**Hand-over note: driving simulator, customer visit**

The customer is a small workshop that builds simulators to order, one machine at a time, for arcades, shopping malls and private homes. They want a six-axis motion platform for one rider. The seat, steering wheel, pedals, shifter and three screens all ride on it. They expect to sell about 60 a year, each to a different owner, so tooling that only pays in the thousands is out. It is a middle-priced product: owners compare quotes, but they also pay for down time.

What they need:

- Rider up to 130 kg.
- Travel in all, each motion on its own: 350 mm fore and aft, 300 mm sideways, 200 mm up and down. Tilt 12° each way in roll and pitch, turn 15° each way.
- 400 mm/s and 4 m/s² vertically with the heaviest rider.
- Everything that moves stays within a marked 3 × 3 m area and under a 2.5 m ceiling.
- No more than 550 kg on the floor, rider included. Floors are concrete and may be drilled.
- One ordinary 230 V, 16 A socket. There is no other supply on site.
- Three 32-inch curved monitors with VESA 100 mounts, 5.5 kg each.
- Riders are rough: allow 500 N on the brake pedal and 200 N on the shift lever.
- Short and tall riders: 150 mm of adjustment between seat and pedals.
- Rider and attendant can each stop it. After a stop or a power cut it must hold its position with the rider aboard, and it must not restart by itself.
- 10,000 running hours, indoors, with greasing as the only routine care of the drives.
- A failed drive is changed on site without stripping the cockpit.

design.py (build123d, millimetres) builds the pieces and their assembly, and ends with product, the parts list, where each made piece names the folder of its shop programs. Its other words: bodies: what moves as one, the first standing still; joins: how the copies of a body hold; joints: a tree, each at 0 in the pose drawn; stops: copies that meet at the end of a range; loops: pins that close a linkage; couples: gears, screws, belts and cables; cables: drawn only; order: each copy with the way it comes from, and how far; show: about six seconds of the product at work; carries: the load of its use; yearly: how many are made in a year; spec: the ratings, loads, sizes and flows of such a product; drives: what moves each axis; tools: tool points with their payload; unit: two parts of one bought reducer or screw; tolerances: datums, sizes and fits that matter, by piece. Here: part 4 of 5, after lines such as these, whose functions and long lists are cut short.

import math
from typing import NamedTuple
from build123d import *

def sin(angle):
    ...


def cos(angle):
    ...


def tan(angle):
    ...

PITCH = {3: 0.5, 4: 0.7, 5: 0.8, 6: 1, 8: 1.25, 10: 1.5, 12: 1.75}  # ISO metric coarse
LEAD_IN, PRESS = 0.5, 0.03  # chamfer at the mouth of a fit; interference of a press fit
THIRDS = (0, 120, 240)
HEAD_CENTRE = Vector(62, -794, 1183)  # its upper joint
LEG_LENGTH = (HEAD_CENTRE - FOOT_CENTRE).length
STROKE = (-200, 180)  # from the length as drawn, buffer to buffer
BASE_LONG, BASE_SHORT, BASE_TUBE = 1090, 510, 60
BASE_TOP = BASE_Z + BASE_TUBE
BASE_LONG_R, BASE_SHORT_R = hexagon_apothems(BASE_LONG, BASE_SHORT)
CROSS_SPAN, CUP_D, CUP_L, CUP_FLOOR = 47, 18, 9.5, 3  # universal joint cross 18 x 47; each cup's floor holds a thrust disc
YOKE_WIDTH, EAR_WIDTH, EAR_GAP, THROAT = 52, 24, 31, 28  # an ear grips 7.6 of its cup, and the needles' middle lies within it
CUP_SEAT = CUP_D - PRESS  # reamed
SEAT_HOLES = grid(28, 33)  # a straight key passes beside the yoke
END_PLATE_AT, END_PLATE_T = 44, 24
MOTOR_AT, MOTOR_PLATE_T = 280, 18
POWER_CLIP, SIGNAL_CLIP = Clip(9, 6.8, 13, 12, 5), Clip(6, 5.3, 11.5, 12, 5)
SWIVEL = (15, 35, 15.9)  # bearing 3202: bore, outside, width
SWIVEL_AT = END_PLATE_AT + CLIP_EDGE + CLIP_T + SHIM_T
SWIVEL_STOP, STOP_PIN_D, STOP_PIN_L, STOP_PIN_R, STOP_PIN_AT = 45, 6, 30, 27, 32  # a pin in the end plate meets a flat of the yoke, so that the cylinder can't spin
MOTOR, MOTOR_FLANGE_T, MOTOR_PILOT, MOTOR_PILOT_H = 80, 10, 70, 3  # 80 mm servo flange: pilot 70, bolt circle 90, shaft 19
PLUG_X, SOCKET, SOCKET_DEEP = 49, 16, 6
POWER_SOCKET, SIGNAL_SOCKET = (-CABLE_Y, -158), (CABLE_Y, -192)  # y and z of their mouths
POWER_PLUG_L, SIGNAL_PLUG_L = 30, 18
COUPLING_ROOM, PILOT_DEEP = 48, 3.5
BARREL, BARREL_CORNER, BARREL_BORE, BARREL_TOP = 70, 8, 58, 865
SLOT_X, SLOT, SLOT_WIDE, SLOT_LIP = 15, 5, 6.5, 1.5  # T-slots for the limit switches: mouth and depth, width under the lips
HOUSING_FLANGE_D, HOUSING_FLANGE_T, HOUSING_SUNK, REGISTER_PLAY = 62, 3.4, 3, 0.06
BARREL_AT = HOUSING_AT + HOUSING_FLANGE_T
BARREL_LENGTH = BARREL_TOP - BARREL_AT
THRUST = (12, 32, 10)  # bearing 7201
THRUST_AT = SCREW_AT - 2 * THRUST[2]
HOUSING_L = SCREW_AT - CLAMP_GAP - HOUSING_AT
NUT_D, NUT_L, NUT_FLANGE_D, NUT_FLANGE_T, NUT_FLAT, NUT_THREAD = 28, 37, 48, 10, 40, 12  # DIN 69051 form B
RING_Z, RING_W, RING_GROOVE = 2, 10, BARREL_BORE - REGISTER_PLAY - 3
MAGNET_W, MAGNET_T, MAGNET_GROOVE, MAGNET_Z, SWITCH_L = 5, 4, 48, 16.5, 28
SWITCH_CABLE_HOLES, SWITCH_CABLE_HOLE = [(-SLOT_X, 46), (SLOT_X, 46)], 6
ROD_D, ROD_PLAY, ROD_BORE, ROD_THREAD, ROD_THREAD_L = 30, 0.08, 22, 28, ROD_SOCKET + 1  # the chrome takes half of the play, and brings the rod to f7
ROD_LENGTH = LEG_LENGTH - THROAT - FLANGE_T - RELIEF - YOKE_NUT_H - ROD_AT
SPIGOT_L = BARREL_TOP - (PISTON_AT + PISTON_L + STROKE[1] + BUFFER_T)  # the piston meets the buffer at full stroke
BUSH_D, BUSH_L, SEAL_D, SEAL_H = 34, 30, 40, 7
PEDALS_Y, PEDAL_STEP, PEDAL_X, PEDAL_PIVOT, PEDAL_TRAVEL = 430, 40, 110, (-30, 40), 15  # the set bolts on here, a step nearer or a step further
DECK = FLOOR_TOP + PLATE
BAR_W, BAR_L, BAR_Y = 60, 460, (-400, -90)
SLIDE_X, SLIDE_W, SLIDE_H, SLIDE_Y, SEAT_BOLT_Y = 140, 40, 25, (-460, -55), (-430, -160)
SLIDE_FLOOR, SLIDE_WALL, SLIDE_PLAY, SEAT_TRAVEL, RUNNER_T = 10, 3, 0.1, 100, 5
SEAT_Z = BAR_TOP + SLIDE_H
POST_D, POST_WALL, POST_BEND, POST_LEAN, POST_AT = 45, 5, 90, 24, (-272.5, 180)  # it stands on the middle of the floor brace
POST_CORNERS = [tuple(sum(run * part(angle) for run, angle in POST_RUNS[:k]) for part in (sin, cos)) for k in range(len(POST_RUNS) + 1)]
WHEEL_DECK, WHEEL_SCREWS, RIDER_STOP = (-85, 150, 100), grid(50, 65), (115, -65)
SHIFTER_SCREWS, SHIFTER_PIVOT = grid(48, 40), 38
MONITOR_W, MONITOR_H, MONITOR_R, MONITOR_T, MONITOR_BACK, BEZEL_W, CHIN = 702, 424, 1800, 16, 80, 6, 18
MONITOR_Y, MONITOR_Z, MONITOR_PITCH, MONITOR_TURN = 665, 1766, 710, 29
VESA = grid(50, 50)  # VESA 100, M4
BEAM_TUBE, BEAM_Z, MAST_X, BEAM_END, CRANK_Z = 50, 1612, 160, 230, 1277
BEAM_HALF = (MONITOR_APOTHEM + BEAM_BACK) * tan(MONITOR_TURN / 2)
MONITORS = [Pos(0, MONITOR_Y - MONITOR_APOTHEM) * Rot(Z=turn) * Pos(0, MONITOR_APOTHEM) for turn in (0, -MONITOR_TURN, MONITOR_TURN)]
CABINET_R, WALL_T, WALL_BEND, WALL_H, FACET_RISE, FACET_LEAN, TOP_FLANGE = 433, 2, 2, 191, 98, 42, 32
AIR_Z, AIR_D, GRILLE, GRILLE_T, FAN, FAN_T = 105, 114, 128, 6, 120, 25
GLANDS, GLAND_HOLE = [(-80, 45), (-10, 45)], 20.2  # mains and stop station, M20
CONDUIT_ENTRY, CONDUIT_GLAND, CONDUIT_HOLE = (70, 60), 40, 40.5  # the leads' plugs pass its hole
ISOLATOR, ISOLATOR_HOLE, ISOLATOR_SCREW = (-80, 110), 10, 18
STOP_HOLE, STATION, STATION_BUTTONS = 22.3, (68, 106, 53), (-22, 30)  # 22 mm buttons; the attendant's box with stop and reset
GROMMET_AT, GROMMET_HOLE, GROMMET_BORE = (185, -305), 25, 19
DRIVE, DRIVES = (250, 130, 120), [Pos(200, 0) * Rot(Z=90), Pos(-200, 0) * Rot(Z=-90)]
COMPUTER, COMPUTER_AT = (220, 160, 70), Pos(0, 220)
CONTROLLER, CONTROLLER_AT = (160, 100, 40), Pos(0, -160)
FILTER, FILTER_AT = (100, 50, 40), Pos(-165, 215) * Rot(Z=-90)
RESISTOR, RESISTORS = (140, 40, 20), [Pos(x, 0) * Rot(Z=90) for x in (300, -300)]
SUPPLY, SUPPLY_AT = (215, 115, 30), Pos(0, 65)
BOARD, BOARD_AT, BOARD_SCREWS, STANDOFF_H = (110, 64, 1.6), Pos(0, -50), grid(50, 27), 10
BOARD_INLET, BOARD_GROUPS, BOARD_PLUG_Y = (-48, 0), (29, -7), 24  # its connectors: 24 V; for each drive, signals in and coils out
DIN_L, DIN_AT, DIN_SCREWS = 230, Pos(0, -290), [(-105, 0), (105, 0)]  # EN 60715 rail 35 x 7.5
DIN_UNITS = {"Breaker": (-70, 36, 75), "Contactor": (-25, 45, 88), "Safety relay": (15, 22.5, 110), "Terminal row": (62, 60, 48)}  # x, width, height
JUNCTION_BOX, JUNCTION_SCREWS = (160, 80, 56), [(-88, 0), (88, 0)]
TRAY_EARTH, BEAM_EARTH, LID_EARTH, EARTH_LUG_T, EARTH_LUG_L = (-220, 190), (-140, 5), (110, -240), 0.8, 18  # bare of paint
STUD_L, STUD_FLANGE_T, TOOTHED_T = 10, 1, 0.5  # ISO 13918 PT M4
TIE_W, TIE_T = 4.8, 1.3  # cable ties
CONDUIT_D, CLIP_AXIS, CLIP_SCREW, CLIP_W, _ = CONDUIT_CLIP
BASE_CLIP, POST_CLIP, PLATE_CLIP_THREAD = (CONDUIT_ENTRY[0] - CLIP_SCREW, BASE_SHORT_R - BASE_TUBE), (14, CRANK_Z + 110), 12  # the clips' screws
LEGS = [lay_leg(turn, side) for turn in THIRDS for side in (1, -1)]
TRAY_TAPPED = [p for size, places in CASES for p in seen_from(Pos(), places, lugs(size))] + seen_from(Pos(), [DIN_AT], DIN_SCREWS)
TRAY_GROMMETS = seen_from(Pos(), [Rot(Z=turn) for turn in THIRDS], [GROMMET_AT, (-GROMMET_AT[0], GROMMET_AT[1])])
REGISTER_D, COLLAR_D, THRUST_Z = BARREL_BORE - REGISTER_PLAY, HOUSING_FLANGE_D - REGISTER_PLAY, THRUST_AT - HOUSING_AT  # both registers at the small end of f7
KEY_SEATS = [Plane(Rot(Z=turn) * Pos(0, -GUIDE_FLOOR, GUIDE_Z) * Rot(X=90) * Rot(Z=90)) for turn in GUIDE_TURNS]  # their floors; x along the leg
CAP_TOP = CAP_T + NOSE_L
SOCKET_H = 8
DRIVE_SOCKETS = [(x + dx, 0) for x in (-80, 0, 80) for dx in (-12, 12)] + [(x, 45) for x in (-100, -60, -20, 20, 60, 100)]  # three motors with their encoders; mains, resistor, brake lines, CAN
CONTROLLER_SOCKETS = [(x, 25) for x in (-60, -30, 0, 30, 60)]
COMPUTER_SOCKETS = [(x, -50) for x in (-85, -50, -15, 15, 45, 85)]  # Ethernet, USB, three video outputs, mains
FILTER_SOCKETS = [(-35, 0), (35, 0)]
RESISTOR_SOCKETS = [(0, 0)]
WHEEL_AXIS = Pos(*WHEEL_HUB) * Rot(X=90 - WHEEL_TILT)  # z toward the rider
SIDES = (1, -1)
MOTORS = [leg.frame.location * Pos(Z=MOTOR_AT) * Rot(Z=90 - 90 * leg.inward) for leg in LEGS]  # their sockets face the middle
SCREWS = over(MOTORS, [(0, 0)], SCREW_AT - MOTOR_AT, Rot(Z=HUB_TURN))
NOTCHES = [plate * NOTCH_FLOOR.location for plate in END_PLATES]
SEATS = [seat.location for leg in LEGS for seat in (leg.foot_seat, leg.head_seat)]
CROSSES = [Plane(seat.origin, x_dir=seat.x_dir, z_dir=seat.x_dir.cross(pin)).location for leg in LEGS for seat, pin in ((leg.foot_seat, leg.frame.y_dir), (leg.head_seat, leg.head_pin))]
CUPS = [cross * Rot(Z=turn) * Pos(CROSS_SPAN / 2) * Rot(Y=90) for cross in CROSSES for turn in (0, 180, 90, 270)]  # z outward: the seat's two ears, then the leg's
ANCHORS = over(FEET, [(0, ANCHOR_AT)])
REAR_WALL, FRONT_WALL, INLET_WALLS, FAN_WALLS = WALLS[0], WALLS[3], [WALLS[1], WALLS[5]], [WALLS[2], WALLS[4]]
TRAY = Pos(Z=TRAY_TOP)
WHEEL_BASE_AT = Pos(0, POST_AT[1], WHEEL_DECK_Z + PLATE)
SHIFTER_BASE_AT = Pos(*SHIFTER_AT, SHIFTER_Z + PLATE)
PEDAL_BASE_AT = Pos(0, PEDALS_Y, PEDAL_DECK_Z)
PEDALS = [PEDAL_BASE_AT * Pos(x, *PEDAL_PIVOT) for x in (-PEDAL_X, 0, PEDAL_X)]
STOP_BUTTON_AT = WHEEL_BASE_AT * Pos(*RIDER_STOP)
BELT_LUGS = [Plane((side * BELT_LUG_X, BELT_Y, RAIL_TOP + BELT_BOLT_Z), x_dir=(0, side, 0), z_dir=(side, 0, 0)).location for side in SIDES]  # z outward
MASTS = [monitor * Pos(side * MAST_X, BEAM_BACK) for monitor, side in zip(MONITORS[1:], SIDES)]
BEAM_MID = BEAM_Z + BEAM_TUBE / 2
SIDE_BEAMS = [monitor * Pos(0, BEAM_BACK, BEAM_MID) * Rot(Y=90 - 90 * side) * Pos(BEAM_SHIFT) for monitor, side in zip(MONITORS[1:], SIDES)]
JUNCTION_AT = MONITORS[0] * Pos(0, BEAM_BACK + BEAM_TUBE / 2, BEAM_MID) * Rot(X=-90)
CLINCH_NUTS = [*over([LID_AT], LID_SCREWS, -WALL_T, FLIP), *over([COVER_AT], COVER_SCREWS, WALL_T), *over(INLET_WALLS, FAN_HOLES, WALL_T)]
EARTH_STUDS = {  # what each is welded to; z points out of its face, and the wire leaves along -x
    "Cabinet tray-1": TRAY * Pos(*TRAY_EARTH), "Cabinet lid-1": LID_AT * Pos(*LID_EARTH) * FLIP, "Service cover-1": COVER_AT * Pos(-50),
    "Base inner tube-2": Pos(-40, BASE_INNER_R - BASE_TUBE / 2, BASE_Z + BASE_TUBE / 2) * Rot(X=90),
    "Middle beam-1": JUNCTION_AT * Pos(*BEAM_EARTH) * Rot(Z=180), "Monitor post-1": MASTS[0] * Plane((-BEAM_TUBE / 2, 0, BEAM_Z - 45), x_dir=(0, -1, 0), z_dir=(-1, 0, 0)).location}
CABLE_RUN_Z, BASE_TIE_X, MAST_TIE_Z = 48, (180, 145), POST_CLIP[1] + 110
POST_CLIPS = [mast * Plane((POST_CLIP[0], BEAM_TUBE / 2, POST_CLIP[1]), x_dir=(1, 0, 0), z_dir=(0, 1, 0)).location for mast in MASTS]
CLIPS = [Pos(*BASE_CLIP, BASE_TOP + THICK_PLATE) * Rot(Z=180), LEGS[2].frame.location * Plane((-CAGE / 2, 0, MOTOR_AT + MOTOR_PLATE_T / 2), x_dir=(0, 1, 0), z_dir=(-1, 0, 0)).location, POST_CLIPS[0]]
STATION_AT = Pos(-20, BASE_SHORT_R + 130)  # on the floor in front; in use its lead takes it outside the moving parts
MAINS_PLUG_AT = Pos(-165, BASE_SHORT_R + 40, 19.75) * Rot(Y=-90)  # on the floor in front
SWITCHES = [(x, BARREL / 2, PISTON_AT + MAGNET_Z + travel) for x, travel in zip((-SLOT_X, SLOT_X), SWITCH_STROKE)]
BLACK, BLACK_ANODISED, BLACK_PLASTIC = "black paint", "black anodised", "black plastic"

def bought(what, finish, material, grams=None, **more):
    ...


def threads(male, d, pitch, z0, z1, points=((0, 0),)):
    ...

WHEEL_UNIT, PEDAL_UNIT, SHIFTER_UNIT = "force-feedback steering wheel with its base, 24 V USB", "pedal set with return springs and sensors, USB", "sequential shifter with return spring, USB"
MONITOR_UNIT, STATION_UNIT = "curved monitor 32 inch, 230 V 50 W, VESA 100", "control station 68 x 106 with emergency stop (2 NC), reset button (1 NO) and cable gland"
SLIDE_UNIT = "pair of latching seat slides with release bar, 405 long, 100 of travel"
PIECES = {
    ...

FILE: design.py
    "Safety relay": bought("two-channel safety relay with monitored reset, instant and delayed contacts, 24 V 6 A each, rail clip", "yellow plastic", "plastic", 190),
    "Terminal row": bought("row of feed-through, fuse and earth terminals, 4 mm2, 32 A, rail clip", "grey plastic", "plastic", 160),
    "Standoff": bought("hexagon standoff M3 x 10, male and female", "brass", "brass", threads=threads(True, 3, PITCH[3], 0, -6) + threads(False, 3, PITCH[3], STANDOFF_H, STANDOFF_H - 7)),
    "Junction box": bought("junction box with mains terminals 230 V 10 A, and a walled-off way with split grommets for signal leads", BLACK_PLASTIC, "ABS", 350),
    "Rail plug": bought("ribbed tube plug 40 x 40", BLACK_PLASTIC, "LDPE"),
    "Post plug": bought("ribbed tube plug, round, 45", BLACK_PLASTIC, "LDPE"),
    "Beam plug": bought("ribbed tube plug 50 x 50", BLACK_PLASTIC, "LDPE"),
    "Seat": bought("upholstered bucket seat with a hard back and harness slots", "#25272b plastic", "plastic", 14000, threads=threads(False, 8, PITCH[8], 0, 18, [(side * SLIDE_X, y) for side in SIDES for y in SEAT_BOLT_Y])),
    "Seat slide": bought(SLIDE_UNIT, "blackened steel", "steel", 600, threads=threads(False, 8, PITCH[8], 0, SLIDE_FLOOR, [(0, y) for y in BAR_Y])),
    "Seat runner": bought(SLIDE_UNIT, "blackened steel", "steel", 500),
    "Release bar": bought(SLIDE_UNIT, "blackened steel", "steel"),
    "Lap belt": bought("two-point lap belt with buckle and steel end tabs for 17 mm pivot bushes", "black fabric", "fabric", 450),
    "Belt wave washer": bought("wave spring washer 17 x 24 x 0.25, for 17 mm shaft, 30 N", "steel", "spring steel", flexible=True),
    "Wheel base": bought(WHEEL_UNIT, BLACK_PLASTIC, "aluminium", 4500, threads=threads(False, 6, PITCH[6], 0, 12, WHEEL_SCREWS)),
    "Steering wheel": bought(WHEEL_UNIT, "black rubber", "aluminium", 1300),
    "Pedal base": bought(PEDAL_UNIT, BLACK, "aluminium", 2600),
    "Pedal": bought(PEDAL_UNIT, "aluminium", "aluminium", 330),
    "Shifter": bought(SHIFTER_UNIT, BLACK_PLASTIC, "plastic", 800, threads=threads(False, 6, PITCH[6], 0, 12, SHIFTER_SCREWS)),
    "Shift lever": bought(SHIFTER_UNIT, BLACK_PLASTIC, "aluminium", 70),
    "Monitor": bought(MONITOR_UNIT, BLACK_PLASTIC, "plastic", 4200, threads=[{"male": False, "d": 4, "pitch": PITCH[4], "from": [x, MONITOR_BACK, z], "to": [x, MONITOR_BACK - 10, z]} for x, z in VESA]),
    "Monitor screen": bought(MONITOR_UNIT, "#0a55b4 plastic", "glass", 1300),
}


# ---------------------------------------------------------------- the product: what moves as one
def copies(name, count, first=1):
    return [f"{name}-{n}" for n in range(first, first + count)]


def of_leg(n, name, each=1):
    """The copies of a piece in leg n."""
    return copies(name, each, each * (n - 1) + 1)


def all_of(counts, n=1):
    return [copy for name, each in counts.items() for copy in of_leg(n, name, each)]


def cups_of(k, name="Needle bearing"):
    """The needle cups of cross k, or their circlips: those in the seat, and those in the leg's yoke."""
    cups = of_leg(k, name, 4)
    return cups[:2], cups[2:]


def clips_of(k):
    return cups_of(k, "Cup circlip")


def seat_of(k):
    return [f"Hinge seat-{k}", *of_leg(k, "Hinge screw, thread lock", 4), *cups_of(k)[0], *clips_of(k)[0]]


def earth_of(copy):
    """The stud on that copy, and what is screwed onto it."""
    return [f"{name}-{list(EARTH_STUDS).index(copy) + 1}" for name in ("Earth stud", "Earth lug", "Toothed lock washer", "Earth nut")]


NUMBERED = list(enumerate(LEGS, 1))
CYLINDER = {"Swivel bearing outer ring": 1, "Swivel shim": 1, "Swivel circlip": 1, "End plate": 1, "Tie rod": 4, "End plate screw, thread lock": 4, "Motor plate screw, thread lock": 4, "Motor plate": 1,
            "Servo motor stator": 1, "Servo motor brake": 1, "Servo motor encoder": 1, "Motor screw, thread lock": 4, "Power plug": 1, "Encoder plug": 1,
            "Swivel stop pin": 1, "Power cable clip": 1, "Encoder cable clip": 1, "Cable clip screw, nylon patch": 2,
            "Bearing housing": 1, "Screw bearing outer ring": 2, "Bearing retainer": 1, "Retainer screw, thread lock": 4, "Barrel": 1, "Barrel screw, thread lock": 4,
            "Front cap": 1, "Cap screw, thread lock": 4, "Rod bush": 1, "Rod seal": 1, "Limit switch": 2, "Breather plug, nylon patch": 1}
SPINDLE = {"Servo motor rotor": 1, "Motor key": 1, "Screw key": 1, "Motor coupling hub": 1, "Coupling spider": 1, "Screw coupling hub": 1, "Ball screw": 1, "Screw bearing inner ring": 2,
           "Bearing lock nut": 1, "Tip bush": 1, "Tip circlip": 1}
RAM = {"Ball nut": 1, "Grease nipple": 2, "Piston": 1, "Stop plate": 1, "Ball nut screw, thread lock": 4, "Wear ring": 1, "Guide key": 3, "Piston magnet": 1, "Rod": 1, "Rod yoke": 1, "Yoke lock nut": 1}
CRADLE = {"Floor long tube": 3, "Floor short tube": 3, "Floor brace": 2, "Corner plate": 2, "Floor plate": 1, "Pedal tray": 1, "Pedal deck": 1, "Arm": 6, "Head tube": 6, "Head cap": 6,
          "Head face plate": 3, "Wedge plate": 6, "Seat post": 2, "Seat strut": 2, "Seat rail": 2, "Rail plug": 4, "Seat bar": 2, "Belt lug": 2, "Control post": 1, "Post web": 1, "Post plug": 1, "Wheel deck": 1,
          "Shifter strut": 1, "Shifter deck": 1, "Seat slide": 2, "Slide screw, thread lock": 4, "Belt bush": 2, "Belt wave washer": 2, "Belt screw, thread lock": 2,
          "Wheel base": 1, "Pedal base": 1, "Shifter": 1, "Control screw, nylon patch": 8, "Pedal screw": 4, "Pedal lock nut": 4, "Right crank": 1, "Left crank": 1, "Monitor post": 2, "Post cap": 2,
          "Middle beam": 1, "Side beam": 2, "Beam plug": 2, "Beam sleeve": 4, "Beam washer": 4, "Beam screw, thread lock": 4, "Monitor plate": 3, "Monitor": 3, "Monitor screen": 3,
          "Monitor screw, nylon patch": 12, "Junction box": 1, "Junction rivet nut": 2, "Junction screw, nylon patch": 2, "Post cable tie": 1, "Post rivet nut": 2, "Post clip screw, nylon patch": 1,
          "Emergency stop button": 1, "Stop button nut": 1, "Stop button contacts": 1}
SEAT = {"Seat": 1, "Seat runner": 2, "Release bar": 1, "Seat screw, thread lock": 4}
PEDAL_NAMES = ("clutch pedal", "brake pedal", "throttle pedal")
BODIES = {
    "base": ["Base long tube-1"],
    "cradle": [*all_of(CRADLE), "Conduit clip-3", *earth_of("Middle beam-1"), *earth_of("Monitor post-1"), *[copy for n, _ in NUMBERED for copy in seat_of(2 * n)]],
    **{f"{name} {n}": members for n, _ in NUMBERED for name, members in {
        "foot cross": [f"Joint cross-{2 * n - 1}"],
        "yoke": [f"Cylinder yoke-{n}", f"Swivel bearing inner ring-{n}", f"Swivel nut, thread lock-{n}", *cups_of(2 * n - 1)[1], *clips_of(2 * n - 1)[1]],
        "cylinder": [*all_of(CYLINDER, n), f"Buffer-{2 * n}"] + (["Conduit clip-2", "Clip screw, nylon patch-2"] if n == 3 else []),
        "spindle": all_of(SPINDLE, n),
        "ram": [*all_of(RAM, n), f"Buffer-{2 * n - 1}", *cups_of(2 * n)[1], *clips_of(2 * n)[1]],
        "head cross": [f"Joint cross-{2 * n}"]}.items()},
    "seat": all_of(SEAT),
    "belt": ["Lap belt-1"],
    "steering wheel": ["Steering wheel-1"],
    "shift lever": ["Shift lever-1"],
    **{name: [f"Pedal-{k}"] for k, name in enumerate(PEDAL_NAMES, 1)},
}


# ---------------------------------------------------------------- the product: joins
def joined(how, copy, *others):
    return [[copy, other, how] for other in others]


def third(name, k, each=1):
    """The copies of a piece at the k-th of the three corners, counted round from 0."""
    return of_leg(k % 3 + 1, name, each)


def corner_welds(k):  # MIG, 3 mm fillets
    (short,), (inner,), (brace,), (plate,) = (third(name, k) for name in ("Base short tube", "Base inner tube", "Base brace", "Joint plate"))
    (floor,), (face,), (outer_head, inner_head) = third("Floor short tube", k), third("Head face plate", k), third("Head tube", k, 2)
    sides = [*third("Base long tube", k), *third("Base long tube", k + 1)]
    return [*[join for tube in (short, inner, brace) for join in joined("weld", tube, *sides)], *joined("weld", plate, short, inner), *joined("weld", inner, *third("Foot pad", k, 2)),
            *joined("weld", floor, *third("Floor long tube", k), *third("Floor long tube", k - 1), *third("Arm", k, 2)),
            *joined("weld", inner_head, outer_head, *third("Arm", k, 2)), *joined("weld", outer_head, face, *third("Head cap", k, 2), *third("Wedge plate", k, 2)),
            *joined("weld", face, *third("Wedge plate", k, 2)), *joined("weld", *third("Wedge plate", k, 2)),
            *joined("crimp", brace, *third("Tray rivet nut", k, 2)), *joined("tie", sides[0], *third("Base cable tie", k, 4))]


def side_welds(k):
    """k is 1 on the right and 2 on the left."""
    post, strut, rail, plate, mast = (f"{name}-{k}" for name in ("Seat post", "Seat strut", "Seat rail", "Corner plate", "Monitor post"))
    crank, sides = ("Right crank-1", "Left crank-1")[k - 1], [*third("Floor long tube", k), *third("Floor long tube", k - 1)]
    return [*joined("weld", f"Floor brace-{k}", *sides, plate), *joined("weld", plate, *sides, strut), *joined("weld", rail, post, strut, f"Belt lug-{k}", *copies("Seat bar", 2)),
            *joined("weld", "Floor plate-1", post, third("Floor long tube", 1 - k)[0]), *joined("weld", crank, f"Head face plate-{k + 1}", mast), *joined("weld", mast, f"Post cap-{k}"), *joined("crimp", mast, f"Post rivet nut-{k}"),
            *joined("weld", f"Side beam-{k}", "Middle beam-1", f"Monitor plate-{k + 1}", *of_leg(k, "Beam sleeve", 2)), *joined("press", rail, *of_leg(k, "Rail plug", 2)), *joined("press", f"Side beam-{k}", f"Beam plug-{k}")]


def leg_joins(n):
    crosses, (low_buffer, high_buffer) = ((2 * n - 1, f"Cylinder yoke-{n}"), (2 * n, f"Rod yoke-{n}")), of_leg(n, "Buffer", 2)
    return [*[join for k, yoke in crosses for join in (*joined("press", f"Hinge seat-{k}", *cups_of(k)[0]), *joined("press", yoke, *cups_of(k)[1]))],
            *joined("clamp", f"Motor coupling hub-{n}", f"Servo motor rotor-{n}"), *joined("clamp", f"Screw coupling hub-{n}", f"Ball screw-{n}"),
            *joined("press", f"Front cap-{n}", f"Rod bush-{n}", f"Rod seal-{n}"), *joined("press", f"End plate-{n}", f"Swivel stop pin-{n}"),
            *joined("press", f"Power plug-{n}", f"Servo motor brake-{n}"), *joined("press", f"Encoder plug-{n}", f"Servo motor encoder-{n}"),  # they are pushed in and latch
            *joined("glue", f"Stop plate-{n}", low_buffer), *joined("glue", f"Front cap-{n}", high_buffer),
            *joined("clamp", f"Barrel-{n}", *of_leg(n, "Limit switch", 2))]


WALL_COPIES = ["Rear wall-1", "Inlet wall-1", "Fan wall-1", "Front wall-1", "Fan wall-2", "Inlet wall-2"]
CLINCHED = [wall for walls, each in ((WALL_COPIES, 2), (["Rear wall-1"], 4), (copies("Inlet wall", 2), 4)) for wall in walls for _ in range(each)]  # the wall of each clinch nut
DIN_COPIES = [f"{name}-1" for name in DIN_UNITS]
JOINS = [
    *[join for k in range(3) for join in corner_welds(k)], *side_welds(1), *side_welds(2), *[join for n, _ in NUMBERED for join in leg_joins(n)],
    *[join for k, wall in enumerate(WALL_COPIES) for join in joined("weld", wall, "Cabinet tray-1", WALL_COPIES[k - 1])],  # TIG stitches, ground flush
    *joined("weld", "Pedal tray-1", "Floor long tube-2", "Pedal deck-1", *copies("Seat strut", 2)),
    *joined("weld", "Control post-1", "Corner plate-2", "Wheel deck-1"), *joined("weld", "Post web-1", "Control post-1", "Corner plate-2", "Seat strut-2"),
    *joined("weld", "Shifter strut-1", "Control post-1", "Shifter deck-1"), *joined("weld", "Middle beam-1", "Monitor plate-1"),
    *joined("press", "Control post-1", "Post plug-1"), *joined("clamp", "DIN rail-1", *DIN_COPIES),
    *[[wall, nut, "press"] for wall, nut in zip(CLINCHED, copies("Clinch nut", len(CLINCHED)))], *[[earth_of(copy)[0], copy, "weld"] for copy in EARTH_STUDS],
    *joined("crimp", "Middle beam-1", *copies("Junction rivet nut", 2)), *joined("tie", "Monitor post-1", "Post cable tie-1"),
]


# ---------------------------------------------------------------- the product: joints and drives
def z_of(place):
    return Plane(place).z_dir


def hinge(name, on, moves, at, axis, swing=None, **more):
    return {"name": name, "type": "hinge", "on": on, "moves": moves, "at": at, "axis": axis, **({"range": swing} if swing else {}), **more}


def leg_joints(n, leg):
    return [hinge(f"foot tilt {n}", "base", f"foot cross {n}", leg.foot, leg.frame.x_dir, FOOT_TILT),
            hinge(f"foot lean {n}", f"foot cross {n}", f"yoke {n}", leg.foot, leg.frame.y_dir, FOOT_LEAN),
            hinge(f"swivel {n}", f"yoke {n}", f"cylinder {n}", leg.foot + leg.frame.z_dir * SWIVEL_AT, leg.frame.z_dir, SWIVEL_TURN),
            {"name": f"leg {n}", "type": "slide", "on": f"cylinder {n}", "moves": f"ram {n}", "at": leg.foot + leg.frame.z_dir * BARREL_TOP, "axis": leg.frame.z_dir, "range": STROKE},
            hinge(f"motor {n}", f"cylinder {n}", f"spindle {n}", leg.foot + leg.frame.z_dir * THRUST_AT, leg.frame.z_dir),
            hinge(f"head lean {n}", f"ram {n}", f"head cross {n}", leg.head, leg.head_pin, HEAD_SWING)]


# The six strokes, in any mix, ask for 36 degrees of foot tilt, 41 of foot lean, 33 of swivel and 37 at the head.
FOOT_TILT, FOOT_LEAN, SWIVEL_TURN, HEAD_SWING = (-36, 36), (-42, 42), (-SWIVEL_STOP, SWIVEL_STOP), (-37, 37)
JOINTS = [
    *[joint for n, leg in NUMBERED for joint in leg_joints(n, leg)],
    hinge("head tilt 1", "head cross 1", "cradle", LEGS[0].head, LEGS[0].head_seat.x_dir, HEAD_SWING),
    {"name": "seat slide", "type": "slide", "on": "cradle", "moves": "seat", "at": (SLIDE_X, sum(SLIDE_Y) / 2, SEAT_Z - RUNNER_T), "axis": (0, 1, 0), "range": (0, SEAT_TRAVEL), "holds_by": ["Seat slide-1", "Seat runner-1"]},
    hinge("belt pivot", "cradle", "belt", BELT_LUGS[0].position, (1, 0, 0), (0, 20), holds_by=["Belt wave washer-1", "Lap belt-1"]),
    hinge("steer", "cradle", "steering wheel", (WHEEL_BASE_AT * WHEEL_AXIS).position, z_of(WHEEL_BASE_AT * WHEEL_AXIS), holds_by="hand"),
    hinge("shift", "cradle", "shift lever", (SHIFTER_BASE_AT * Pos(Z=SHIFTER_PIVOT)).position, (1, 0, 0), (-13, 13), holds_by=["Shifter-1", "Shift lever-1"]),
    *[hinge(name, "cradle", name, place.position, (-1, 0, 0), (0, PEDAL_TRAVEL), holds_by=["Pedal base-1", f"Pedal-{k}"]) for k, (name, place) in enumerate(zip(PEDAL_NAMES, PEDALS), 1)],
]
MOTOR_RPM, THRUST_RATED, THRUST_PEAK = 3000, 1350, 4000  # 2.4 and 7.2 N m through the screw at 90 %


# ---------------------------------------------------------------- the product: order of assembly
UP, DOWN = Vector(0, 0, 1), Vector(0, 0, -1)


def step(what, way=UP, travel=80):
    return {"put": [what] if isinstance(what, str) else what, "from": way, "travel": travel}


def group(name, *steps):
    return {"group": name, "steps": list(steps)}


def outward(turn):
    return Vector(0, -1, 0).rotate(Axis.Z, turn)


def earth_steps(copy):
    return [step(part, z_of(EARTH_STUDS[copy]), 20) for part in earth_of(copy)]


def tied(names):
    return {"put": names, "in_place": "tied"}


def base_steps():
    feet = list(zip(copies("Levelling foot", 6), copies("Foot lock nut", 6)))
    return [step(copies("Base long tube", 3)), step(copies("Base short tube", 3)), step(copies("Base inner tube", 3)), step(copies("Base brace", 3)), step(copies("Joint plate", 3)),
            step(copies("Tray rivet nut", 6)), *earth_steps("Base inner tube-2"), step(copies("Foot pad", 6), DOWN), *[s for foot, nut in feet for s in (group(foot.lower(), step(foot), step(nut)), step("@" + foot.lower(), DOWN))]]


def anchor_steps():
    """The floor is drilled through the levelled pads. A washer and a nut are held under each pad, and the stud is run down through them into its resin."""
    under = [step(f"{name}-{k}", Plane(anchor).y_dir, 50) for k, anchor in enumerate(ANCHORS, 1) for name in ("Anchor washer", "Anchor nut")]
    return [*under, step(copies("Floor anchor", 6), UP, 170), step(copies("Anchor washer", 6, 7)), step(copies("Anchor nut", 6, 7))]


def into_cabinet(what, way, lift=8):
    """Down through the top opening, then out under the facet; way points inward."""
    return {"put": what, "path": [UP * lift, way * 150, UP * 320] if lift else [way * 150, UP * 320]}


def wall_steps(k, wall):
    nuts = [step(f"Clinch nut-{n}", z_of(place), 20) for n, (host, place) in enumerate(zip(CLINCHED, CLINCH_NUTS), 1) if host == wall]
    return [group(wall.lower(), step(wall), *nuts), step("@" + wall.lower(), outward(60 * k) + UP)]


def cabinet_steps():
    front, inward, (stud, *on_stud) = outward(180), [z_of(wall) for wall in FAN_WALLS], earth_of("Cabinet tray-1")
    return [step("Cabinet tray-1"), step(stud), *[s for k, wall in enumerate(WALL_COPIES) for s in wall_steps(k, wall)], step(copies("Grommet", 6), UP, 20),
            *[s for k, way in enumerate(inward, 1) for s in (into_cabinet([f"Fan frame-{k}", f"Fan rotor-{k}"], way, 0), step(of_leg(k, "Fan screw", 4), -way), into_cabinet(of_leg(k, "Fan lock nut", 4), way, 0))],
            *[s for k, wall in enumerate(INLET_WALLS, 1) for s in (step(f"Air grille-{k}", -z_of(wall)), step(of_leg(k, "Grille screw", 4), -z_of(wall)))],
            step([*copies("Cable gland", 2), "Conduit gland-1"], front), into_cabinet([*copies("Gland nut", 2), "Conduit gland nut-1"], -front, 0),
            into_cabinet(["Isolator switch-1"], -front, 0), step("Isolator knob-1", front), step(copies("Isolator screw", 4), front), *[step(part, UP, 320) for part in on_stud],
            *[into_cabinet([f"Braking resistor-{k}"], -place.position.normalized()) for k, place in enumerate(RESISTORS, 1)],
            group("rail", step("DIN rail-1"), *[step(copy, Vector(1, 0, 0), DIN_L) for copy in DIN_COPIES]), into_cabinet(["@rail"], front), step(copies("Rail screw, thread lock", 2), UP, 320),
            step(["Mains filter-1", "Industrial computer-1", "Motion controller-1", "Power supply-1", *copies("Servo drive", 2)], UP, 320), step(copies("Case screw, thread lock", len(TRAY_TAPPED) - 2), UP, 320),
            step(copies("Standoff", 4), UP, 320), step("Brake board-1", UP, 320), step(copies("Board screw", 4), UP, 320)]


CROSS_TILT, CROSS_PIVOT, CROSS_WAY = 24.5, (-12, 0, -22.5), [(2.5, 0, 3.2), (15.5, 0, 8.4), (0, 0, 40)]  # a cross leaves its ears tilted, one trunnion deep in its bore


def joint_steps(k, yoke):
    """On the bench: the cross is tilted into the seat and the yoke over the cross; then the four cups are pressed in, each as far as its circlip."""
    cross = Plane(CROSSES[k - 1])
    ears = Plane(cross.origin, x_dir=cross.y_dir, z_dir=-cross.z_dir)
    steps = [step(f"Hinge seat-{k}")]
    for copy, plane, sign in ((f"Joint cross-{k}", cross, 1), (yoke, ears, -1)):
        moves = [(plane.from_local_coords(move) - plane.origin).rotate(Axis((0, 0, 0), plane.y_dir), CROSS_TILT * (sign < 0)) * sign for move in CROSS_WAY]
        steps.append({"put": [copy], "turn": {"at": plane.from_local_coords(CROSS_PIVOT), "axis": plane.y_dir, "angle": -sign * CROSS_TILT}, "path": moves})
    return steps + [step(copy, z_of(cup), 20) for name in ("Needle bearing", "Cup circlip") for copy, cup in zip(of_leg(k, name, 4), CUPS[4 * k - 4:])]


def hinge_screw_steps(k):
    seat = Plane(SEATS[k - 1])
    return [{"put": [copy], "path": [seat.z_dir * 21, seat.y_dir * y / 2, seat.z_dir * 40]} for copy, (_, y) in zip(of_leg(k, "Hinge screw, thread lock", 4), SEAT_HOLES)]


def cradle_steps():
    def corner(k):
        out, (outer, inner), turn = outward(THIRDS[k]), third("Head tube", k, 2), THIRDS[k]
        return [step(third("Arm", k, 2), UP + out), step(inner, UP + out), step(outer, out), *[step(cap, outward(turn + 60 * side)) for cap, side in zip(third("Head cap", k, 2), SIDES)],
                *[step(plate, DOWN) for plate in third("Wedge plate", k, 2)], step(third("Head face plate", k), out)]
    return [step(copies("Floor long tube", 3)), step(copies("Floor short tube", 3)), step(copies("Floor brace", 2)), step(copies("Corner plate", 2)), step("Floor plate-1"),
            *[s for k in range(3) for s in corner(k)],
            step(copies("Seat post", 2)), step(copies("Seat strut", 2)), step(copies("Seat rail", 2)), step(copies("Seat bar", 2)), step(copies("Belt lug", 2)), step("Pedal tray-1", Vector(0, 1, 0)), step("Pedal deck-1", UP, 150),
            step("Post web-1"), step("Control post-1"), step("Wheel deck-1"), step("Shifter strut-1", Vector(0, -1, 0)), step("Shifter deck-1"),
            step("Right crank-1", outward(120)), step("Left crank-1", outward(240)), step(copies("Monitor post", 2)), *earth_steps("Monitor post-1"), step(copies("Post cap", 2)),
            step(["Rail plug-1", "Rail plug-3"], Vector(0, -1, 0), 30), step(["Rail plug-2", "Rail plug-4"], Vector(0, 1, 0), 30), step("Post plug-1", Vector(1, 0, 0)),
            *[step(f"Post rivet nut-{k}", z_of(place), 30) for k, place in enumerate(POST_CLIPS, 1)]]

def leg_steps(n, leg):
    def one(name, each=1):
        return of_leg(n, name, each)

    up, across, sideways = leg.frame.z_dir, leg.frame.y_dir, Plane(MOTORS[n - 1]).x_dir
    bearings = list(zip(one("Screw bearing inner ring", 2), one("Screw bearing outer ring", 2)))
    (low_buffer, high_buffer), (nut_nipple, key_nipple) = one("Buffer", 2), one("Grease nipple", 2)
    return [
        step([*one("Ball screw"), *one("Ball nut")], up), step(nut_nipple, across, 20), step(one("Tip bush"), up), step(one("Tip circlip"), up, 20),
        group(f"piston {n}", step(one("Piston"), up), *[step(key, z_of(leg.frame.location * seat.location), 20) for key, seat in zip(one("Guide key", 3), KEY_SEATS)],
              step(key_nipple, across, 20), {"put": [*one("Piston magnet"), *one("Wear ring")], "in_place": "opened"}),
        step(f"@piston {n}", up, 300), step(one("Stop plate"), -up, 300), step(one("Ball nut screw, thread lock", 4), -up, 40), step(low_buffer, -up, 300),
        step(one("Bearing retainer"), -up), *[step(list(rings), -up) for rings in bearings], step(one("Bearing lock nut"), -up), step(one("Screw key"), Plane(SCREWS[n - 1]).x_dir, 20),
        step(one("Bearing housing"), -up, 120), step(one("Retainer screw, thread lock", 4), up, 20), step(one("Screw coupling hub"), -up), step(one("Rod"), up, 230), step(one("Barrel"), up, 850),
        step(one("Motor plate"), -up), step(one("Barrel screw, thread lock", 4), -up, 40),
        group(f"cap {n}", step(one("Front cap"), up), step(one("Rod bush"), -up), step(one("Rod seal"), up, 30), step(high_buffer, -up)),
        step(one("Limit switch", 2), up, 480), step(f"@cap {n}", up, 320), step(one("Cap screw, thread lock", 4), up, 40),
        group(f"head joint {n}", *joint_steps(2 * n, f"Rod yoke-{n}"), step(one("Yoke lock nut"), -up)), step(f"@head joint {n}", up),
        step(one("Breather plug, nylon patch"), across, 20), step(one("Coupling spider"), -up),
        group(f"motor {n}", step([copy for part in ("stator", "rotor", "brake", "encoder") for copy in one(f"Servo motor {part}")], up), step(one("Motor key"), sideways, 20), step(one("Motor coupling hub"), up)),
        step(f"@motor {n}", -up), step(one("Motor screw, thread lock", 4), -up, 40), step([*one("Power plug"), *one("Encoder plug")], -up, 12)]


def standing_steps(n, leg):
    """The lower joint is bolted to the base, the cage goes on its stem, and the cylinder into the cage; a prop holds the leg until the cradle is on."""
    def one(name, each=1):
        return of_leg(n, name, each)

    up = leg.frame.z_dir
    return [group(f"foot joint {n}", *joint_steps(2 * n - 1, f"Cylinder yoke-{n}")), step(f"@foot joint {n}"), *hinge_screw_steps(2 * n - 1),
            group(f"cage {n}", step(one("End plate"), up), step(one("Swivel stop pin"), -up, 30),
                  step([*one("Swivel bearing inner ring"), *one("Swivel bearing outer ring")], -up), step(one("Swivel shim"), -up, 20), step(one("Swivel circlip"), -up, 20),
                  step(one("Tie rod", 4), up), step(one("End plate screw, thread lock", 4), -up, 40)),
            step(f"@cage {n}", up), step(one("Swivel nut, thread lock"), up, 260), group(f"leg {n}", *leg_steps(n, leg)), step(f"@leg {n}", up, 240), step(one("Motor plate screw, thread lock", 4), up, 40),
            *[step(what, z_of(NOTCHES[n - 1]), 30) for what in ([*one("Power cable clip"), *one("Encoder cable clip")], one("Cable clip screw, nylon patch", 2))]]


def monitor_steps():
    backs = [Plane(monitor).y_dir for monitor in MONITORS]
    return [step("Middle beam-1"), step(copies("Side beam", 2)), step(copies("Beam sleeve", 4)), *[step(f"Monitor plate-{k}", -back) for k, back in enumerate(backs, 1)],
            *[step(f"Beam plug-{k}", Plane(beam).x_dir, 30) for k, beam in enumerate(SIDE_BEAMS, 1)], *earth_steps("Middle beam-1"),
            *[step(what, backs[0]) for what in (copies("Junction rivet nut", 2), "Junction box-1", copies("Junction screw, nylon patch", 2))]]


def rider_steps():
    backs = [Plane(monitor).y_dir for monitor in MONITORS]
    return [group("seat", step("Seat-1"), step([*copies("Seat slide", 2), *copies("Seat runner", 2), "Release bar-1"], DOWN), step(copies("Seat screw, thread lock", 4), DOWN)),
            step("@seat", UP, 200), step(copies("Slide screw, thread lock", 4), DOWN, 30), step("Lap belt-1", UP, 250),
            *[step(f"{name}-{k}", z_of(lug), 25) for k, lug in enumerate(BELT_LUGS, 1) for name in ("Belt wave washer", "Belt bush", "Belt screw, thread lock")],
            step(["Pedal base-1", *copies("Pedal", 3)]), step(copies("Pedal screw", 4), UP, 30), step(copies("Pedal lock nut", 4), DOWN, 20),
            step(["Shifter-1", "Shift lever-1"]), step(copies("Control screw, nylon patch", 4, 5), DOWN),
            step("Emergency stop button-1"), step("Stop button nut-1", DOWN, 60), step("Stop button contacts-1", DOWN, 60), step(["Wheel base-1", "Steering wheel-1"]), step(copies("Control screw, nylon patch", 4), DOWN, 150),
            group("beam", *monitor_steps()), step("@beam"), step(copies("Beam washer", 4)), step(copies("Beam screw, thread lock", 4)),
            *[s for k, back in enumerate(backs, 1) for s in (step([f"Monitor-{k}", f"Monitor screen-{k}"], UP, 450), step(of_leg(k, "Monitor screw, nylon patch", 4), back, 30))]]


CLIP_SCREWS = [*copies("Clip screw, nylon patch", 2), "Post clip screw, nylon patch-1"]
ORDER = [
    group("base", *base_steps()), step("@base"), *anchor_steps(),
    group("cabinet", *cabinet_steps()), step("@cabinet"), step(copies("Tray washer", 6)), step(copies("Tray screw, thread lock", 6)),
    group("lid", step("Cabinet lid-1"), *earth_steps("Cabinet lid-1")), step("@lid"), step(copies("Lid screw", 12)),
    *[s for n, leg in NUMBERED for s in standing_steps(n, leg)],
    group("cradle", *cradle_steps()), step("@cradle", UP, 500), *[s for n, _ in NUMBERED for s in hinge_screw_steps(2 * n)],  # in service a leg comes off by the screws of its two hinge seats
    *rider_steps(),
    *[step(copy, z_of(place), 40) for k, place in enumerate(CLIPS) for copy in (f"Conduit clip-{k + 1}", CLIP_SCREWS[k])], tied(copies("Base cable tie", 12)), tied(["Post cable tie-1"]),
    group("cover", step("Service cover-1"), *earth_steps("Service cover-1")), step("@cover", outward(0), 450), step(copies("Cover screw", 4), outward(0), 450),
    step(["Stop station-1", "Stop station button-1", "Reset button-1"], outward(180)), step("Mains plug-1", outward(180)),
]


# ---------------------------------------------------------------- the product: a lap of the ride
# The controller limits the pose: 430 surge, 370 sway, 250 heave in all, 14 degrees of roll, 15 of pitch and 18 of yaw each way, scaled down together when they mix.
# About the ride's middle that takes strokes of -158 to 153, 8 inside the limit switches. No mix of strokes, switch to switch, brings the floor ring within 15 of a leg,
# the pedal tray within 45, or the tops of its walls within 120; all six legs would have to overrun at once for the ring to touch a barrel. Nobody but the rider is within 3 x 3 m while it runs.
# The controller slows a leg over the last 25 of those strokes, so that after a drive's trip or a loss of mains its brake stops it short of the buffer, 42 further down and 27 further up.
# A leg that runs through a switch at 500 mm/s has 34 left downward and 19 upward, and its drive halts it in 10 to 15.
# Should the drive fail as well, the brake, which closes in 20 ms, would need up to 49 and 30: it then stops the leg within the buffer's give, and the buffer takes up to 12 J and 5 kN.
RIDE_MIDDLE, RIDE_PIVOT = -6, (0, -200, HEAD_CENTRE.Z)  # under the height as drawn; under the rider's thighs


def pose(seconds, surge=0, sway=0, heave=0, roll=0, pitch=0, yaw=0, **controls):
    """The six strokes that put the cradle there, from the ride's middle."""
    pivot = Pos(*RIDE_PIVOT)
    move = Pos(sway, surge, heave + RIDE_MIDDLE) * pivot * Rot(Z=yaw) * Rot(X=pitch) * Rot(Y=roll) * pivot.inverse()
    strokes = {f"leg {n}": round(((move * Pos(leg.head)).position - leg.foot).length - LEG_LENGTH, 1) for n, leg in NUMBERED}
    return {"move": {**strokes, "steer": controls.get("steer", 0), **{f"{name} pedal": controls.get(name, 0) for name in ("brake", "throttle")}}, "seconds": seconds}


SHOW = [pose(0.8, heave=-125), pose(0.8, heave=125), pose(0.9, surge=110, pitch=7, throttle=PEDAL_TRAVEL), pose(1, surge=-110, pitch=-7, brake=PEDAL_TRAVEL),
        pose(0.9, sway=70, roll=6, yaw=9, steer=90), pose(1, sway=-70, roll=-6, yaw=-9, steer=-90), pose(0.7, heave=-RIDE_MIDDLE)]


# ---------------------------------------------------------------- the product: cables
def lead(d, *points, finish="black rubber"):
    return {"d": d, "finish": finish, "through": [list(point) for point in points]}


def on(body, place, point, way):
    """A point and a direction, both given in the coordinates of that place."""
    return body, (place * Pos(*point)).position, (Location((0, 0, 0), place.orientation) * Pos(*way)).position.normalized()


def arch(a, b, top, body="base"):
    """Up from one terminal, across at that height, and down onto the other."""
    span = Vector(b.X - a.X, b.Y - a.Y)
    way, r = span.normalized(), min(40, span.length / 2)
    across = [Vector(p.X, p.Y, top) + way * s * r for p, s in ((a, 1), (b, -1))][: 1 + (span.length > 2 * r + 5)]
    rise, fall = ([(body, Vector(p.X, p.Y, top - r), UP * s)] if top - r > p.Z + 5 else [] for p, s in ((a, 1), (b, -1)))
    return [(body, a, UP), *rise, *[(body, p, way) for p in across], *fall, (body, b, DOWN)]


def sockets(place, size, points):
    return [(TRAY * place * Pos(x, y, size[2] + SOCKET_H)).position for x, y in points]


def din_terminal(name, dx, side):
    x, _, height = DIN_UNITS[name]
    return (TRAY * DIN_AT * Pos(x + dx, 31 * side, 0.7 * height)).position


def supply_terminal(k):
    return (TRAY * SUPPLY_AT * Pos(SUPPLY[0] / 2 - 9.5, (k - 4) * 9.5, SUPPLY[2] - 13)).position


def board_plug(x, y):
    return (TRAY * BOARD_AT * Pos(x, y, STANDOFF_H + BOARD[2])).position


DRIVE_PLUGS = [sockets(place, DRIVE, DRIVE_SOCKETS) for place in DRIVES]
CONTROLLER_PLUGS, COMPUTER_PLUGS = sockets(CONTROLLER_AT, CONTROLLER, CONTROLLER_SOCKETS), sockets(COMPUTER_AT, COMPUTER, COMPUTER_SOCKETS)
FILTER_IN, FILTER_OUT = sockets(FILTER_AT, FILTER, FILTER_SOCKETS)
LEG_AXES = [(0, 0), (1, 2), (0, 2), (0, 1), (1, 1), (1, 0)]  # the drive and its axis for each leg
RUN_Y = BASE_TUBE - BASE_LONG_R + 4.8
# From its clip on the end plate to the first tie, each cable hangs in a free loop about 420 long, whose radius stays at about 80 or more throughout the ride.
FLOOR_WAY = [((463, -476, 88), (-0.4, 0.1, -0.9)), ((353, -503, 19), (-0.94, -0.35, 0)), *[((x, RUN_Y, CABLE_RUN_Z), (-1, 0, 0)) for x in (BASE_TIE_X[0] + TIE_W, BASE_TIE_X[1] - TIE_W)],
             ((106, -500, CABLE_RUN_Z), (0.3, 1, 0)), ((160, -405, CABLE_RUN_Z), (0.5, 0.87, 0)), ((185, -345, CABLE_RUN_Z), (0, 1, 0))]  # under the brace to the grommet


def leg_cables(n, leg):
    motor, frame, cylinder = MOTORS[n - 1], leg.frame.location, f"cylinder {n}"
    turn, side, (drive, axis) = Rot(Z=THIRDS[(n - 1) // 2]), SIDES[(n - 1) % 2], LEG_AXES[n - 1]
    for k, (clip, (y, z), plug, shift, colour) in enumerate(((POWER_CLIP, POWER_SOCKET, POWER_PLUG_L, -3.5 * side, "black rubber"), (SIGNAL_CLIP, SIGNAL_SOCKET, SIGNAL_PLUG_L, 5 * side, "dark grey rubber"))):
        grommet = (turn * Pos(side * GROMMET_AT[0], GROMMET_AT[1] - shift, BASE_TOP - 2)).position
        yield lead(clip.bore, on(cylinder, motor, (PLUG_X, y, z - plug), DOWN), *[on(cylinder, NOTCHES[n - 1], (-y, end * clip.width / 2, clip.axis), (0, 1, 0)) for end in (-1, 1)],
                   *[on("base", turn, (side * (x + shift * w), y, z + shift * math.hypot(u, v)), (side * u, v, w)) for (x, y, z), (u, v, w) in FLOOR_WAY],
                   *arch(grommet, DRIVE_PLUGS[drive][2 * axis + k], 285 + 14 * k), finish=colour)
    side, (plug_y, plug_z) = leg.inward, SIGNAL_SOCKET
    y = BARREL / 2 - (SLOT + SLOT_LIP) / 2
    for k, ((slot, _, z), (_, hole_y)) in enumerate(zip(SWITCHES, SWITCH_CABLE_HOLES)):  # down the slot, and round the motor's corner into the signal plug
        for x, low, colour in ((slot - 0.9, 4 + 4 * k, "brown rubber"), (slot + 0.9, 6 + 4 * k, "blue rubber")):
            down, level = ((x, y, z - SWITCH_L / 2), (x, y, BARREL_AT + 45), (x, hole_y, BARREL_AT + 2), (x, hole_y, MOTOR_AT - 2), (x, hole_y - 1, 105)), MOTOR_AT + plug_z - low
            across = (((side * 24, 42, level), (side, 0, 0)), ((side * 33, 33, level), (side, -1, 0)), ((side * 41.5, 22, level), (0, -1, 0)), ((side * 43, side * plug_y + 3, level), (side * 0.4, -1, 0)))
            yield lead(1.6, *[on(cylinder, frame, point, DOWN) for point in down], *[on(cylinder, frame, *point) for point in across], finish=colour)


def off_stud(copy, body="base"):
    """The mouth of that copy's earth lug."""
    return on(body, EARTH_STUDS[copy], (-EARTH_LUG_L, 0, STUD_FLANGE_T + 2.4), (-1, 0, 0))


def from_front_wall(point, depth, end, top):
    """From a part in the front wall, inward and over to a terminal."""
    start = on("base", FRONT_WALL, (*point, depth), UP)
    return [start, *arch(start[1] + Vector(0, -35, 35), end, top)]


def cabinet_cables():
    mains, low, data, earth = "black rubber", "blue rubber", "light grey rubber", "green rubber"
    row, relay = (lambda dx, side=1: din_terminal("Terminal row", dx, side)), (lambda dx, side=1: din_terminal("Safety relay", dx, side))
    yield lead(8.4, on("base", MAINS_PLUG_AT, (0, 0, 0), DOWN), *[("base", Vector(-95, BASE_SHORT_R - back, 8), Vector(0, -1, 0)) for back in (20, 130)],
               *[on("base", FRONT_WALL, (*GLANDS[0], z), UP) for z in (-30, 30)], on("base", FRONT_WALL, (ISOLATOR[0] - 6, 77, 66), (-0.2, 1, 0)), on("base", FRONT_WALL, (ISOLATOR[0] - 12, ISOLATOR[1], 32), DOWN))
    yield lead(7, *from_front_wall((ISOLATOR[0] + 12, ISOLATOR[1]), 32, din_terminal("Breaker", -8, 1), 345))
    yield lead(8, on("base", STATION_AT, (0, -STATION[1] / 2 - 24, 13.5), (0, -1, 0)), *[("base", Vector(-20, BASE_SHORT_R - back, 8), Vector(0, -1, 0)) for back in (20, 130)],
               on("base", FRONT_WALL, (*GLANDS[1], -30), UP), *from_front_wall(GLANDS[1], 15, relay(-6), 335))
    wires = [(7, mains, din_terminal("Breaker", 8, 1), FILTER_IN, 325), (7, mains, FILTER_OUT, row(-24), 315), (7, mains, row(-24, -1), din_terminal("Contactor", 0, -1), 235),
             (6, mains, row(-16), supply_terminal(0), 195), (6, mains, row(-8), COMPUTER_PLUGS[5], 255),
             (5, low, supply_terminal(5), row(0), 180), (4, low, row(8), CONTROLLER_PLUGS[4], 175), (4, low, row(8, -1), relay(6, -1), 205), (3, low, relay(-6, -1), din_terminal("Contactor", 14, -1), 195),
             (5, low, relay(6), board_plug(*BOARD_INLET), 215), (3, low, relay(0), CONTROLLER_PLUGS[3], 225),
             (5, data, COMPUTER_PLUGS[0], CONTROLLER_PLUGS[1], 240), (5, data, CONTROLLER_PLUGS[2], DRIVE_PLUGS[0][8], 265), (5, data, DRIVE_PLUGS[0][9], DRIVE_PLUGS[1][8], 275)]
    for k, (plugs, x) in enumerate(zip(DRIVE_PLUGS, BOARD_GROUPS)):
        near, far = (plugs[6:], plugs[:5:-1])[k][:2], (plugs[6:], plugs[:5:-1])[k][-2:]
        wires += [(7, mains, din_terminal("Contactor", 12 - 24 * k, 1), near[0], 262), (6, mains, far[1], sockets(RESISTORS[k], RESISTOR, RESISTOR_SOCKETS)[0], 262),
                  (4, low, relay(4 * k, -1), plugs[8 + k] + Vector(0, 6), 300), (4, low, far[0], board_plug(x, BOARD_PLUG_Y), 250), (6, low, board_plug(x, -BOARD_PLUG_Y), near[1], 255)]
    for d, finish, a, b, top in wires:
        yield lead(d, *arch(a, b, top), finish=finish)
    for wall in FAN_WALLS:
        for x, k, colour in ((40, 7, "red rubber"), (43, 4, mains)):
            start = on("base", wall, (x, AIR_Z + 52, WALL_T + FAN_T), UP)
            yield lead(2, start, *arch(start[1] + start[2] * 20 + UP * 20, supply_terminal(k), 272 + x), finish=colour)
    tray, lid, cover, ring = (off_stud(copy) for copy in ("Cabinet tray-1", "Cabinet lid-1", "Service cover-1", "Base inner tube-2"))
    yield lead(3, on("base", FRONT_WALL, (GLANDS[0][0], GLANDS[0][1] - 4, 9), UP), on("base", FRONT_WALL, (GLANDS[0][0] - 45, 35, 50), (-1, 0, 0.5)),
               ("base", tray[1] + Vector(-28, 40, 10), Vector(0, -1, -0.15)), (*tray[:2], -tray[2]), finish=earth)
    yield lead(3, tray, *arch(tray[1] + Vector(-14, -4, 14), row(24), 232), finish=earth)
    yield lead(3, lid, ("base", lid[1] + Vector(-120, 60, -60), Vector(0, 1, -1)), ("base", lid[1] + Vector(0, 60, -130), Vector(0, -1, -0.3)), ("base", row(28), DOWN), finish=earth)  # with slack to lift the lid
    yield lead(3, cover, *arch(cover[1] + Vector(20, 20, 20), row(24, -1), 235), finish=earth)
    grommet = Vector(*TRAY_GROMMETS[4], BASE_TOP) + Vector(-3, 5.2)
    yield lead(3, ring, ("base", Vector(-110, 600, CABLE_RUN_Z), Vector(-0.2, -1, 0)), ("base", grommet + Vector(10, 40, CABLE_RUN_Z - BASE_TOP - 14), Vector(-0.25, -1, 0)), *arch(grommet, row(20), 222), finish=earth)


def conduit():
    """From the cabinet to the junction box, clipped to the base, to leg 3 and to the right monitor post.
    Between the clips it hangs in two bows, of radius 100 and 145; the upper one is 1,380 long, and the strokes part its clips by 770 to 1,330."""
    mast, box = MASTS[0], JUNCTION_AT
    (length, _, height), beside, behind = JUNCTION_BOX, POST_CLIP[0] - CLIP_SCREW, BEAM_TUBE / 2 + CLIP_AXIS

    def clipped(body, k):
        return [on(body, CLIPS[k], (-CLIP_SCREW, y, CLIP_AXIS), (0, -1, 0)) for y in (CLIP_W, -CLIP_W)]
    return lead(CONDUIT_D, *[on("base", FRONT_WALL, (*CONDUIT_ENTRY, z), DOWN) for z in (12, -45)], *clipped("base", 0),
                ("base", Vector(150, 920, 130), Vector(0.85, 0.45, 0.3)), ("cylinder 3", Vector(275, 920, 195), Vector(0.65, -0.5, 0.55)), *clipped("cylinder 3", 1),
                ("cylinder 3", Vector(490, 825, 650), Vector(0.4, 0.8, 0.45)), ("cylinder 3", Vector(675, 990, 935), Vector(0.45, -0.25, 0.85)),
                ("cradle", Vector(770, 730, 1140), Vector(0.3, -0.9, 0.3)), *clipped("cradle", 2),
                on("cradle", mast, (beside, behind, MAST_TIE_Z + 10), UP), on("cradle", mast, (beside - 38, behind + 6, BEAM_MID - 38), (-1, 0, 1)), on("cradle", mast, (beside - 130, behind, BEAM_MID), (-1, 0, 0)),
                on("cradle", mast, (-MAST_X - BEAM_HALF + 50, behind, BEAM_MID), (-1, 0, 0)), on("cradle", box, (BEAM_HALF - 50, 0, CLIP_AXIS), (-1, 0, 0)),
                *[on("cradle", box, (length / 2 + x, 0, height / 2), (-1, 0, 0)) for x in (20, -15)])


def cradle_cables():
    mast, box = MASTS[0], JUNCTION_AT
    (length, width, height), behind = JUNCTION_BOX, BEAM_TUBE / 2 + 3
    mains, low, data, earth = "black rubber", "blue rubber", "light grey rubber", "green rubber"
    inside = [(8, mains, din_terminal("Terminal row", 16, 1)), (4, earth, din_terminal("Terminal row", 28, -1)), (5, low, din_terminal("Safety relay", 8, 1)), (5, low, din_terminal("Safety relay", -2, 1)),
              (4.5, data, COMPUTER_PLUGS[1]), *[(6, data, plug) for plug in COMPUTER_PLUGS[2:5]]]  # the conduit's leads: mains, second earth, 24 V, stop, USB, video
    for k, (d, finish, end) in enumerate(inside):
        yield lead(d, *from_front_wall((CONDUIT_ENTRY[0] + 8 * cos(45 * k), CONDUIT_ENTRY[1] + 8 * sin(45 * k)), 12, end, 340 - 10 * k), finish=finish)
    yield conduit()
    yield lead(3, off_stud("Middle beam-1", "cradle"), on("cradle", box, (-length / 2, 20, 14), (1, 0, 0)), finish=earth)
    yield lead(3, off_stud("Monitor post-1", "cradle"), on("cradle", mast, (-70, behind + 4, BEAM_Z + 2), (-1, 0, 0.3)), on("cradle", mast, (-MAST_X - BEAM_HALF + 60, behind, BEAM_MID - 18), (-1, 0, 0)),
               on("cradle", box, (BEAM_HALF + 8, 18, 5), (-1, 0, tan(MONITOR_TURN / 2))), on("cradle", box, (BEAM_HALF - 60, 18, 4), (-1, 0, 0)), on("cradle", box, (length / 2, 26, 14), (-1, 0, 0)), finish=earth)
    for monitor, x, inlet in zip(MONITORS, (0, 55, -55), (-130, -130, 130)):
        for d, shift in ((7, -10), (6, 10)):  # mains and video
            start, back = on("cradle", box, (x + shift, -width / 2, height / 2), (0, -1, 0)), monitor * Pos(inlet, MONITOR_BACK - 10, MONITOR_Z - 40 + 1.5 * shift)
            yield lead(d, start, *([on("cradle", back, (math.copysign(60, inlet), 50, 0), (-inlet, 0, 0))] if x else []), on("cradle", back, (0, 0, 0), (0, -1, 0)))
    for d, x, end in (*[(d, x, on("cradle", WHEEL_BASE_AT, (x, 120, 30), (0, -1, 0))) for d, x in ((5, -20), (4.5, 0))], (5, 30, on("cradle", STOP_BUTTON_AT, (0, 19, -35), (0, -1, 0)))):  # 24 V, USB, stop
        yield lead(d, on("cradle", box, (x, width / 2, height / 2), (0, 1, 0)), ("cradle", Vector(x, MONITOR_Y + 60, MONITOR_Z - MONITOR_H / 2 - 30), Vector(0, -1, 0)), end)
    post = Pos(*POST_AT, DECK)
    for d, y, last, ends in ((4, -POST_D / 2 - 3, 2, [on("cradle", SHIFTER_BASE_AT, (-20, 110, 30), (0.6, -1, 0)), on("cradle", SHIFTER_BASE_AT, (0, 62, 30), (0, -1, 0))]),
                             (4, POST_D / 2 + 3, 1, [on("cradle", post, (25, 40, 142), (1, 0.2, -0.3)), on("cradle", post, (75, 50, 125), (1, 0.4, -0.5)),
                                                     on("cradle", PEDAL_BASE_AT, (-170, -165, 6), (0, 1, -0.1)), on("cradle", PEDAL_BASE_AT, (-165, -125, 5), (0, 1, 0))])):
        runs = [on("cradle", post, ((a[0] + b[0]) / 2, y, (a[1] + b[1]) / 2), (a[0] - b[0], 0, a[1] - b[1])) for a, b in zip(POST_CORNERS, POST_CORNERS[1:])]
        yield lead(d, on("cradle", WHEEL_BASE_AT, (-75, y, 30), (-1, 0, 0)), *reversed(runs[last:-1]), *ends)


# Supply: 230 V 16 A by the plug, isolator, breaker and filter to the terminal row, whose fuses guard the thinner branches.
# The motors are sized by force, and never all run at their rating: the loaded cradle's 2.7 kN rising at 500 mm/s takes 1.6 kW. The drives' intake is limited to 2 x 6 A, so the whole never takes over 14.3 A.
# Earth: from the cord to the tray's stud and the terminal row; from there to the studs of lid, service cover and base ring, to the motors in their cables, and by two leads in the conduit to beam and cradle.
# 230 V, switched by the contactor: two servo drives, each with a braking resistor. 230 V, not switched: 24 V supply, computer, and by the conduit the three monitors.
# 24 V 8.8 A from the supply: motion controller, safety relay, two fans; through the safety relay, the contactor's coil and the brake board (6 x 0.5 A), and on another contact the wheel base.
# Motors 1, 4, 3 are on the right drive and 2, 5, 6 on the left: 4 x 1.5 mm2 for 15 A peak and 2 cores for the brake in the power cable; the encoder and, from its plug, the two limit switches in the signal cable.
# A limit switch makes its drive halt the leg at peak torque, and set the brake; the controller then halts the other five.
# Each drive's three brake outputs go to the brake board, and its coil outputs back to the motor plugs. Computer to controller by Ethernet; controller to both drives by CAN.
# The attendant's stop station and the rider's button lie in series in both channels of the safety relay, which tells the controller its state.
# Its instant contacts tell both drives to halt and set the brakes; half a second later its delayed ones cut their torque, the contactor and the brake board.
# After a stop or a loss of mains it closes again only when the attendant presses and releases the reset button.
# The conduit (bore 23) holds eight flexing leads, each in its own sheath, and is half full; they are laid in through its slit, plugs and all. Only mains and earth end in the junction box:
# three video leads go on to the monitors, USB and 24 V to the wheel base (which takes in pedals and shifter), and the stop lead to the rider's button.
# Mains cord and stop lead are 5 m long and drawn short; of the cable ties, only those that hold a moving loop are drawn
CABLES = [*[cable for n, leg in NUMBERED for cable in leg_cables(n, leg)], *cabinet_cables(), *cradle_cables()]


# ---------------------------------------------------------------- the product: fits
F7 = [0, 0.03]  # 58 f7 and 62 f7, from the sizes as drawn: 0.03 to 0.11 of play in the barrel, 0.03 to 0.09 in the motor plate


def skin(d, z):
    return [d / 2, 0, z]


def fit(at, size, ra=0.8, **more):
    return {"at": at, "size": size, "ra": ra, **more}


def drawing(*features, datums=None):
    return {"general": "ISO 2768-mK", **({"datums": datums} if datums else {}), "features": list(features)}


CUP_FITS = [fit([side * (EAR_GAP + CROSS_SPAN) / 4, CUP_SEAT / 2, 0], "H7") for side in SIDES]  # on the size as drawn, which gives 18 P7
TOLERANCES = {
    "Barrel": drawing(fit([0, BARREL_BORE / 2, BARREL_LENGTH / 2], "H8", 0.4)),
    "Front cap": drawing(fit(skin(REGISTER_D, -SPIGOT_L / 2), F7, 1.6), fit(skin(BUSH_D, 0), "H7", position=0.03), fit(skin(SEAL_D, CAP_TOP - SEAL_H / 2), "H8", 1.6),
                         datums=[skin(BARREL, 0), skin(REGISTER_D, -SPIGOT_L / 2)]),
    "Bearing housing": drawing(fit(skin(REGISTER_D, THRUST_Z), F7, 1.6), fit(skin(COLLAR_D, HOUSING_FLANGE_T / 2), F7, 1.6, position=0.03), fit(skin(THRUST[1], HOUSING_L - THRUST[2]), "H7", position=0.03),
                               datums=[skin((REGISTER_D + COLLAR_D) / 2, HOUSING_FLANGE_T), skin(REGISTER_D, THRUST_Z)]),
    "Motor plate": drawing(fit(skin(MOTOR_PILOT, PILOT_DEEP / 2), "H7"), fit(skin(HOUSING_FLANGE_D, MOTOR_PLATE_T - HOUSING_SUNK / 2), "H7", position=0.05),
                           datums=[skin(MOTOR, 0), skin(MOTOR_PILOT, PILOT_DEEP / 2)]),
    "End plate": drawing(fit(skin(SWIVEL[1], END_PLATE_T / 2), "H7"), fit([-STOP_PIN_R, (STOP_PIN_D - PRESS) / 2, END_PLATE_T / 2], "H7")),
    "Piston": drawing(fit(skin(NUT_D, NUT_L / 2), "H7", 1.6), fit(skin(RING_GROOVE, RING_Z + RING_W / 2), "js7", 1.6, position=0.03), datums=[skin(NUT_FLANGE_D, 0), skin(NUT_D, NUT_L / 2)]),
    "Rod": drawing(fit(skin(ROD_D - ROD_PLAY, ROD_LENGTH / 2), [0, 0.02], 0.4)),
    "Cylinder yoke": drawing(fit(skin(SWIVEL[0], -SWIVEL_AT - SWIVEL[2] / 2), "js6"), *CUP_FITS),
    "Rod yoke": drawing(*CUP_FITS),
    "Hinge seat": drawing(*CUP_FITS),
}
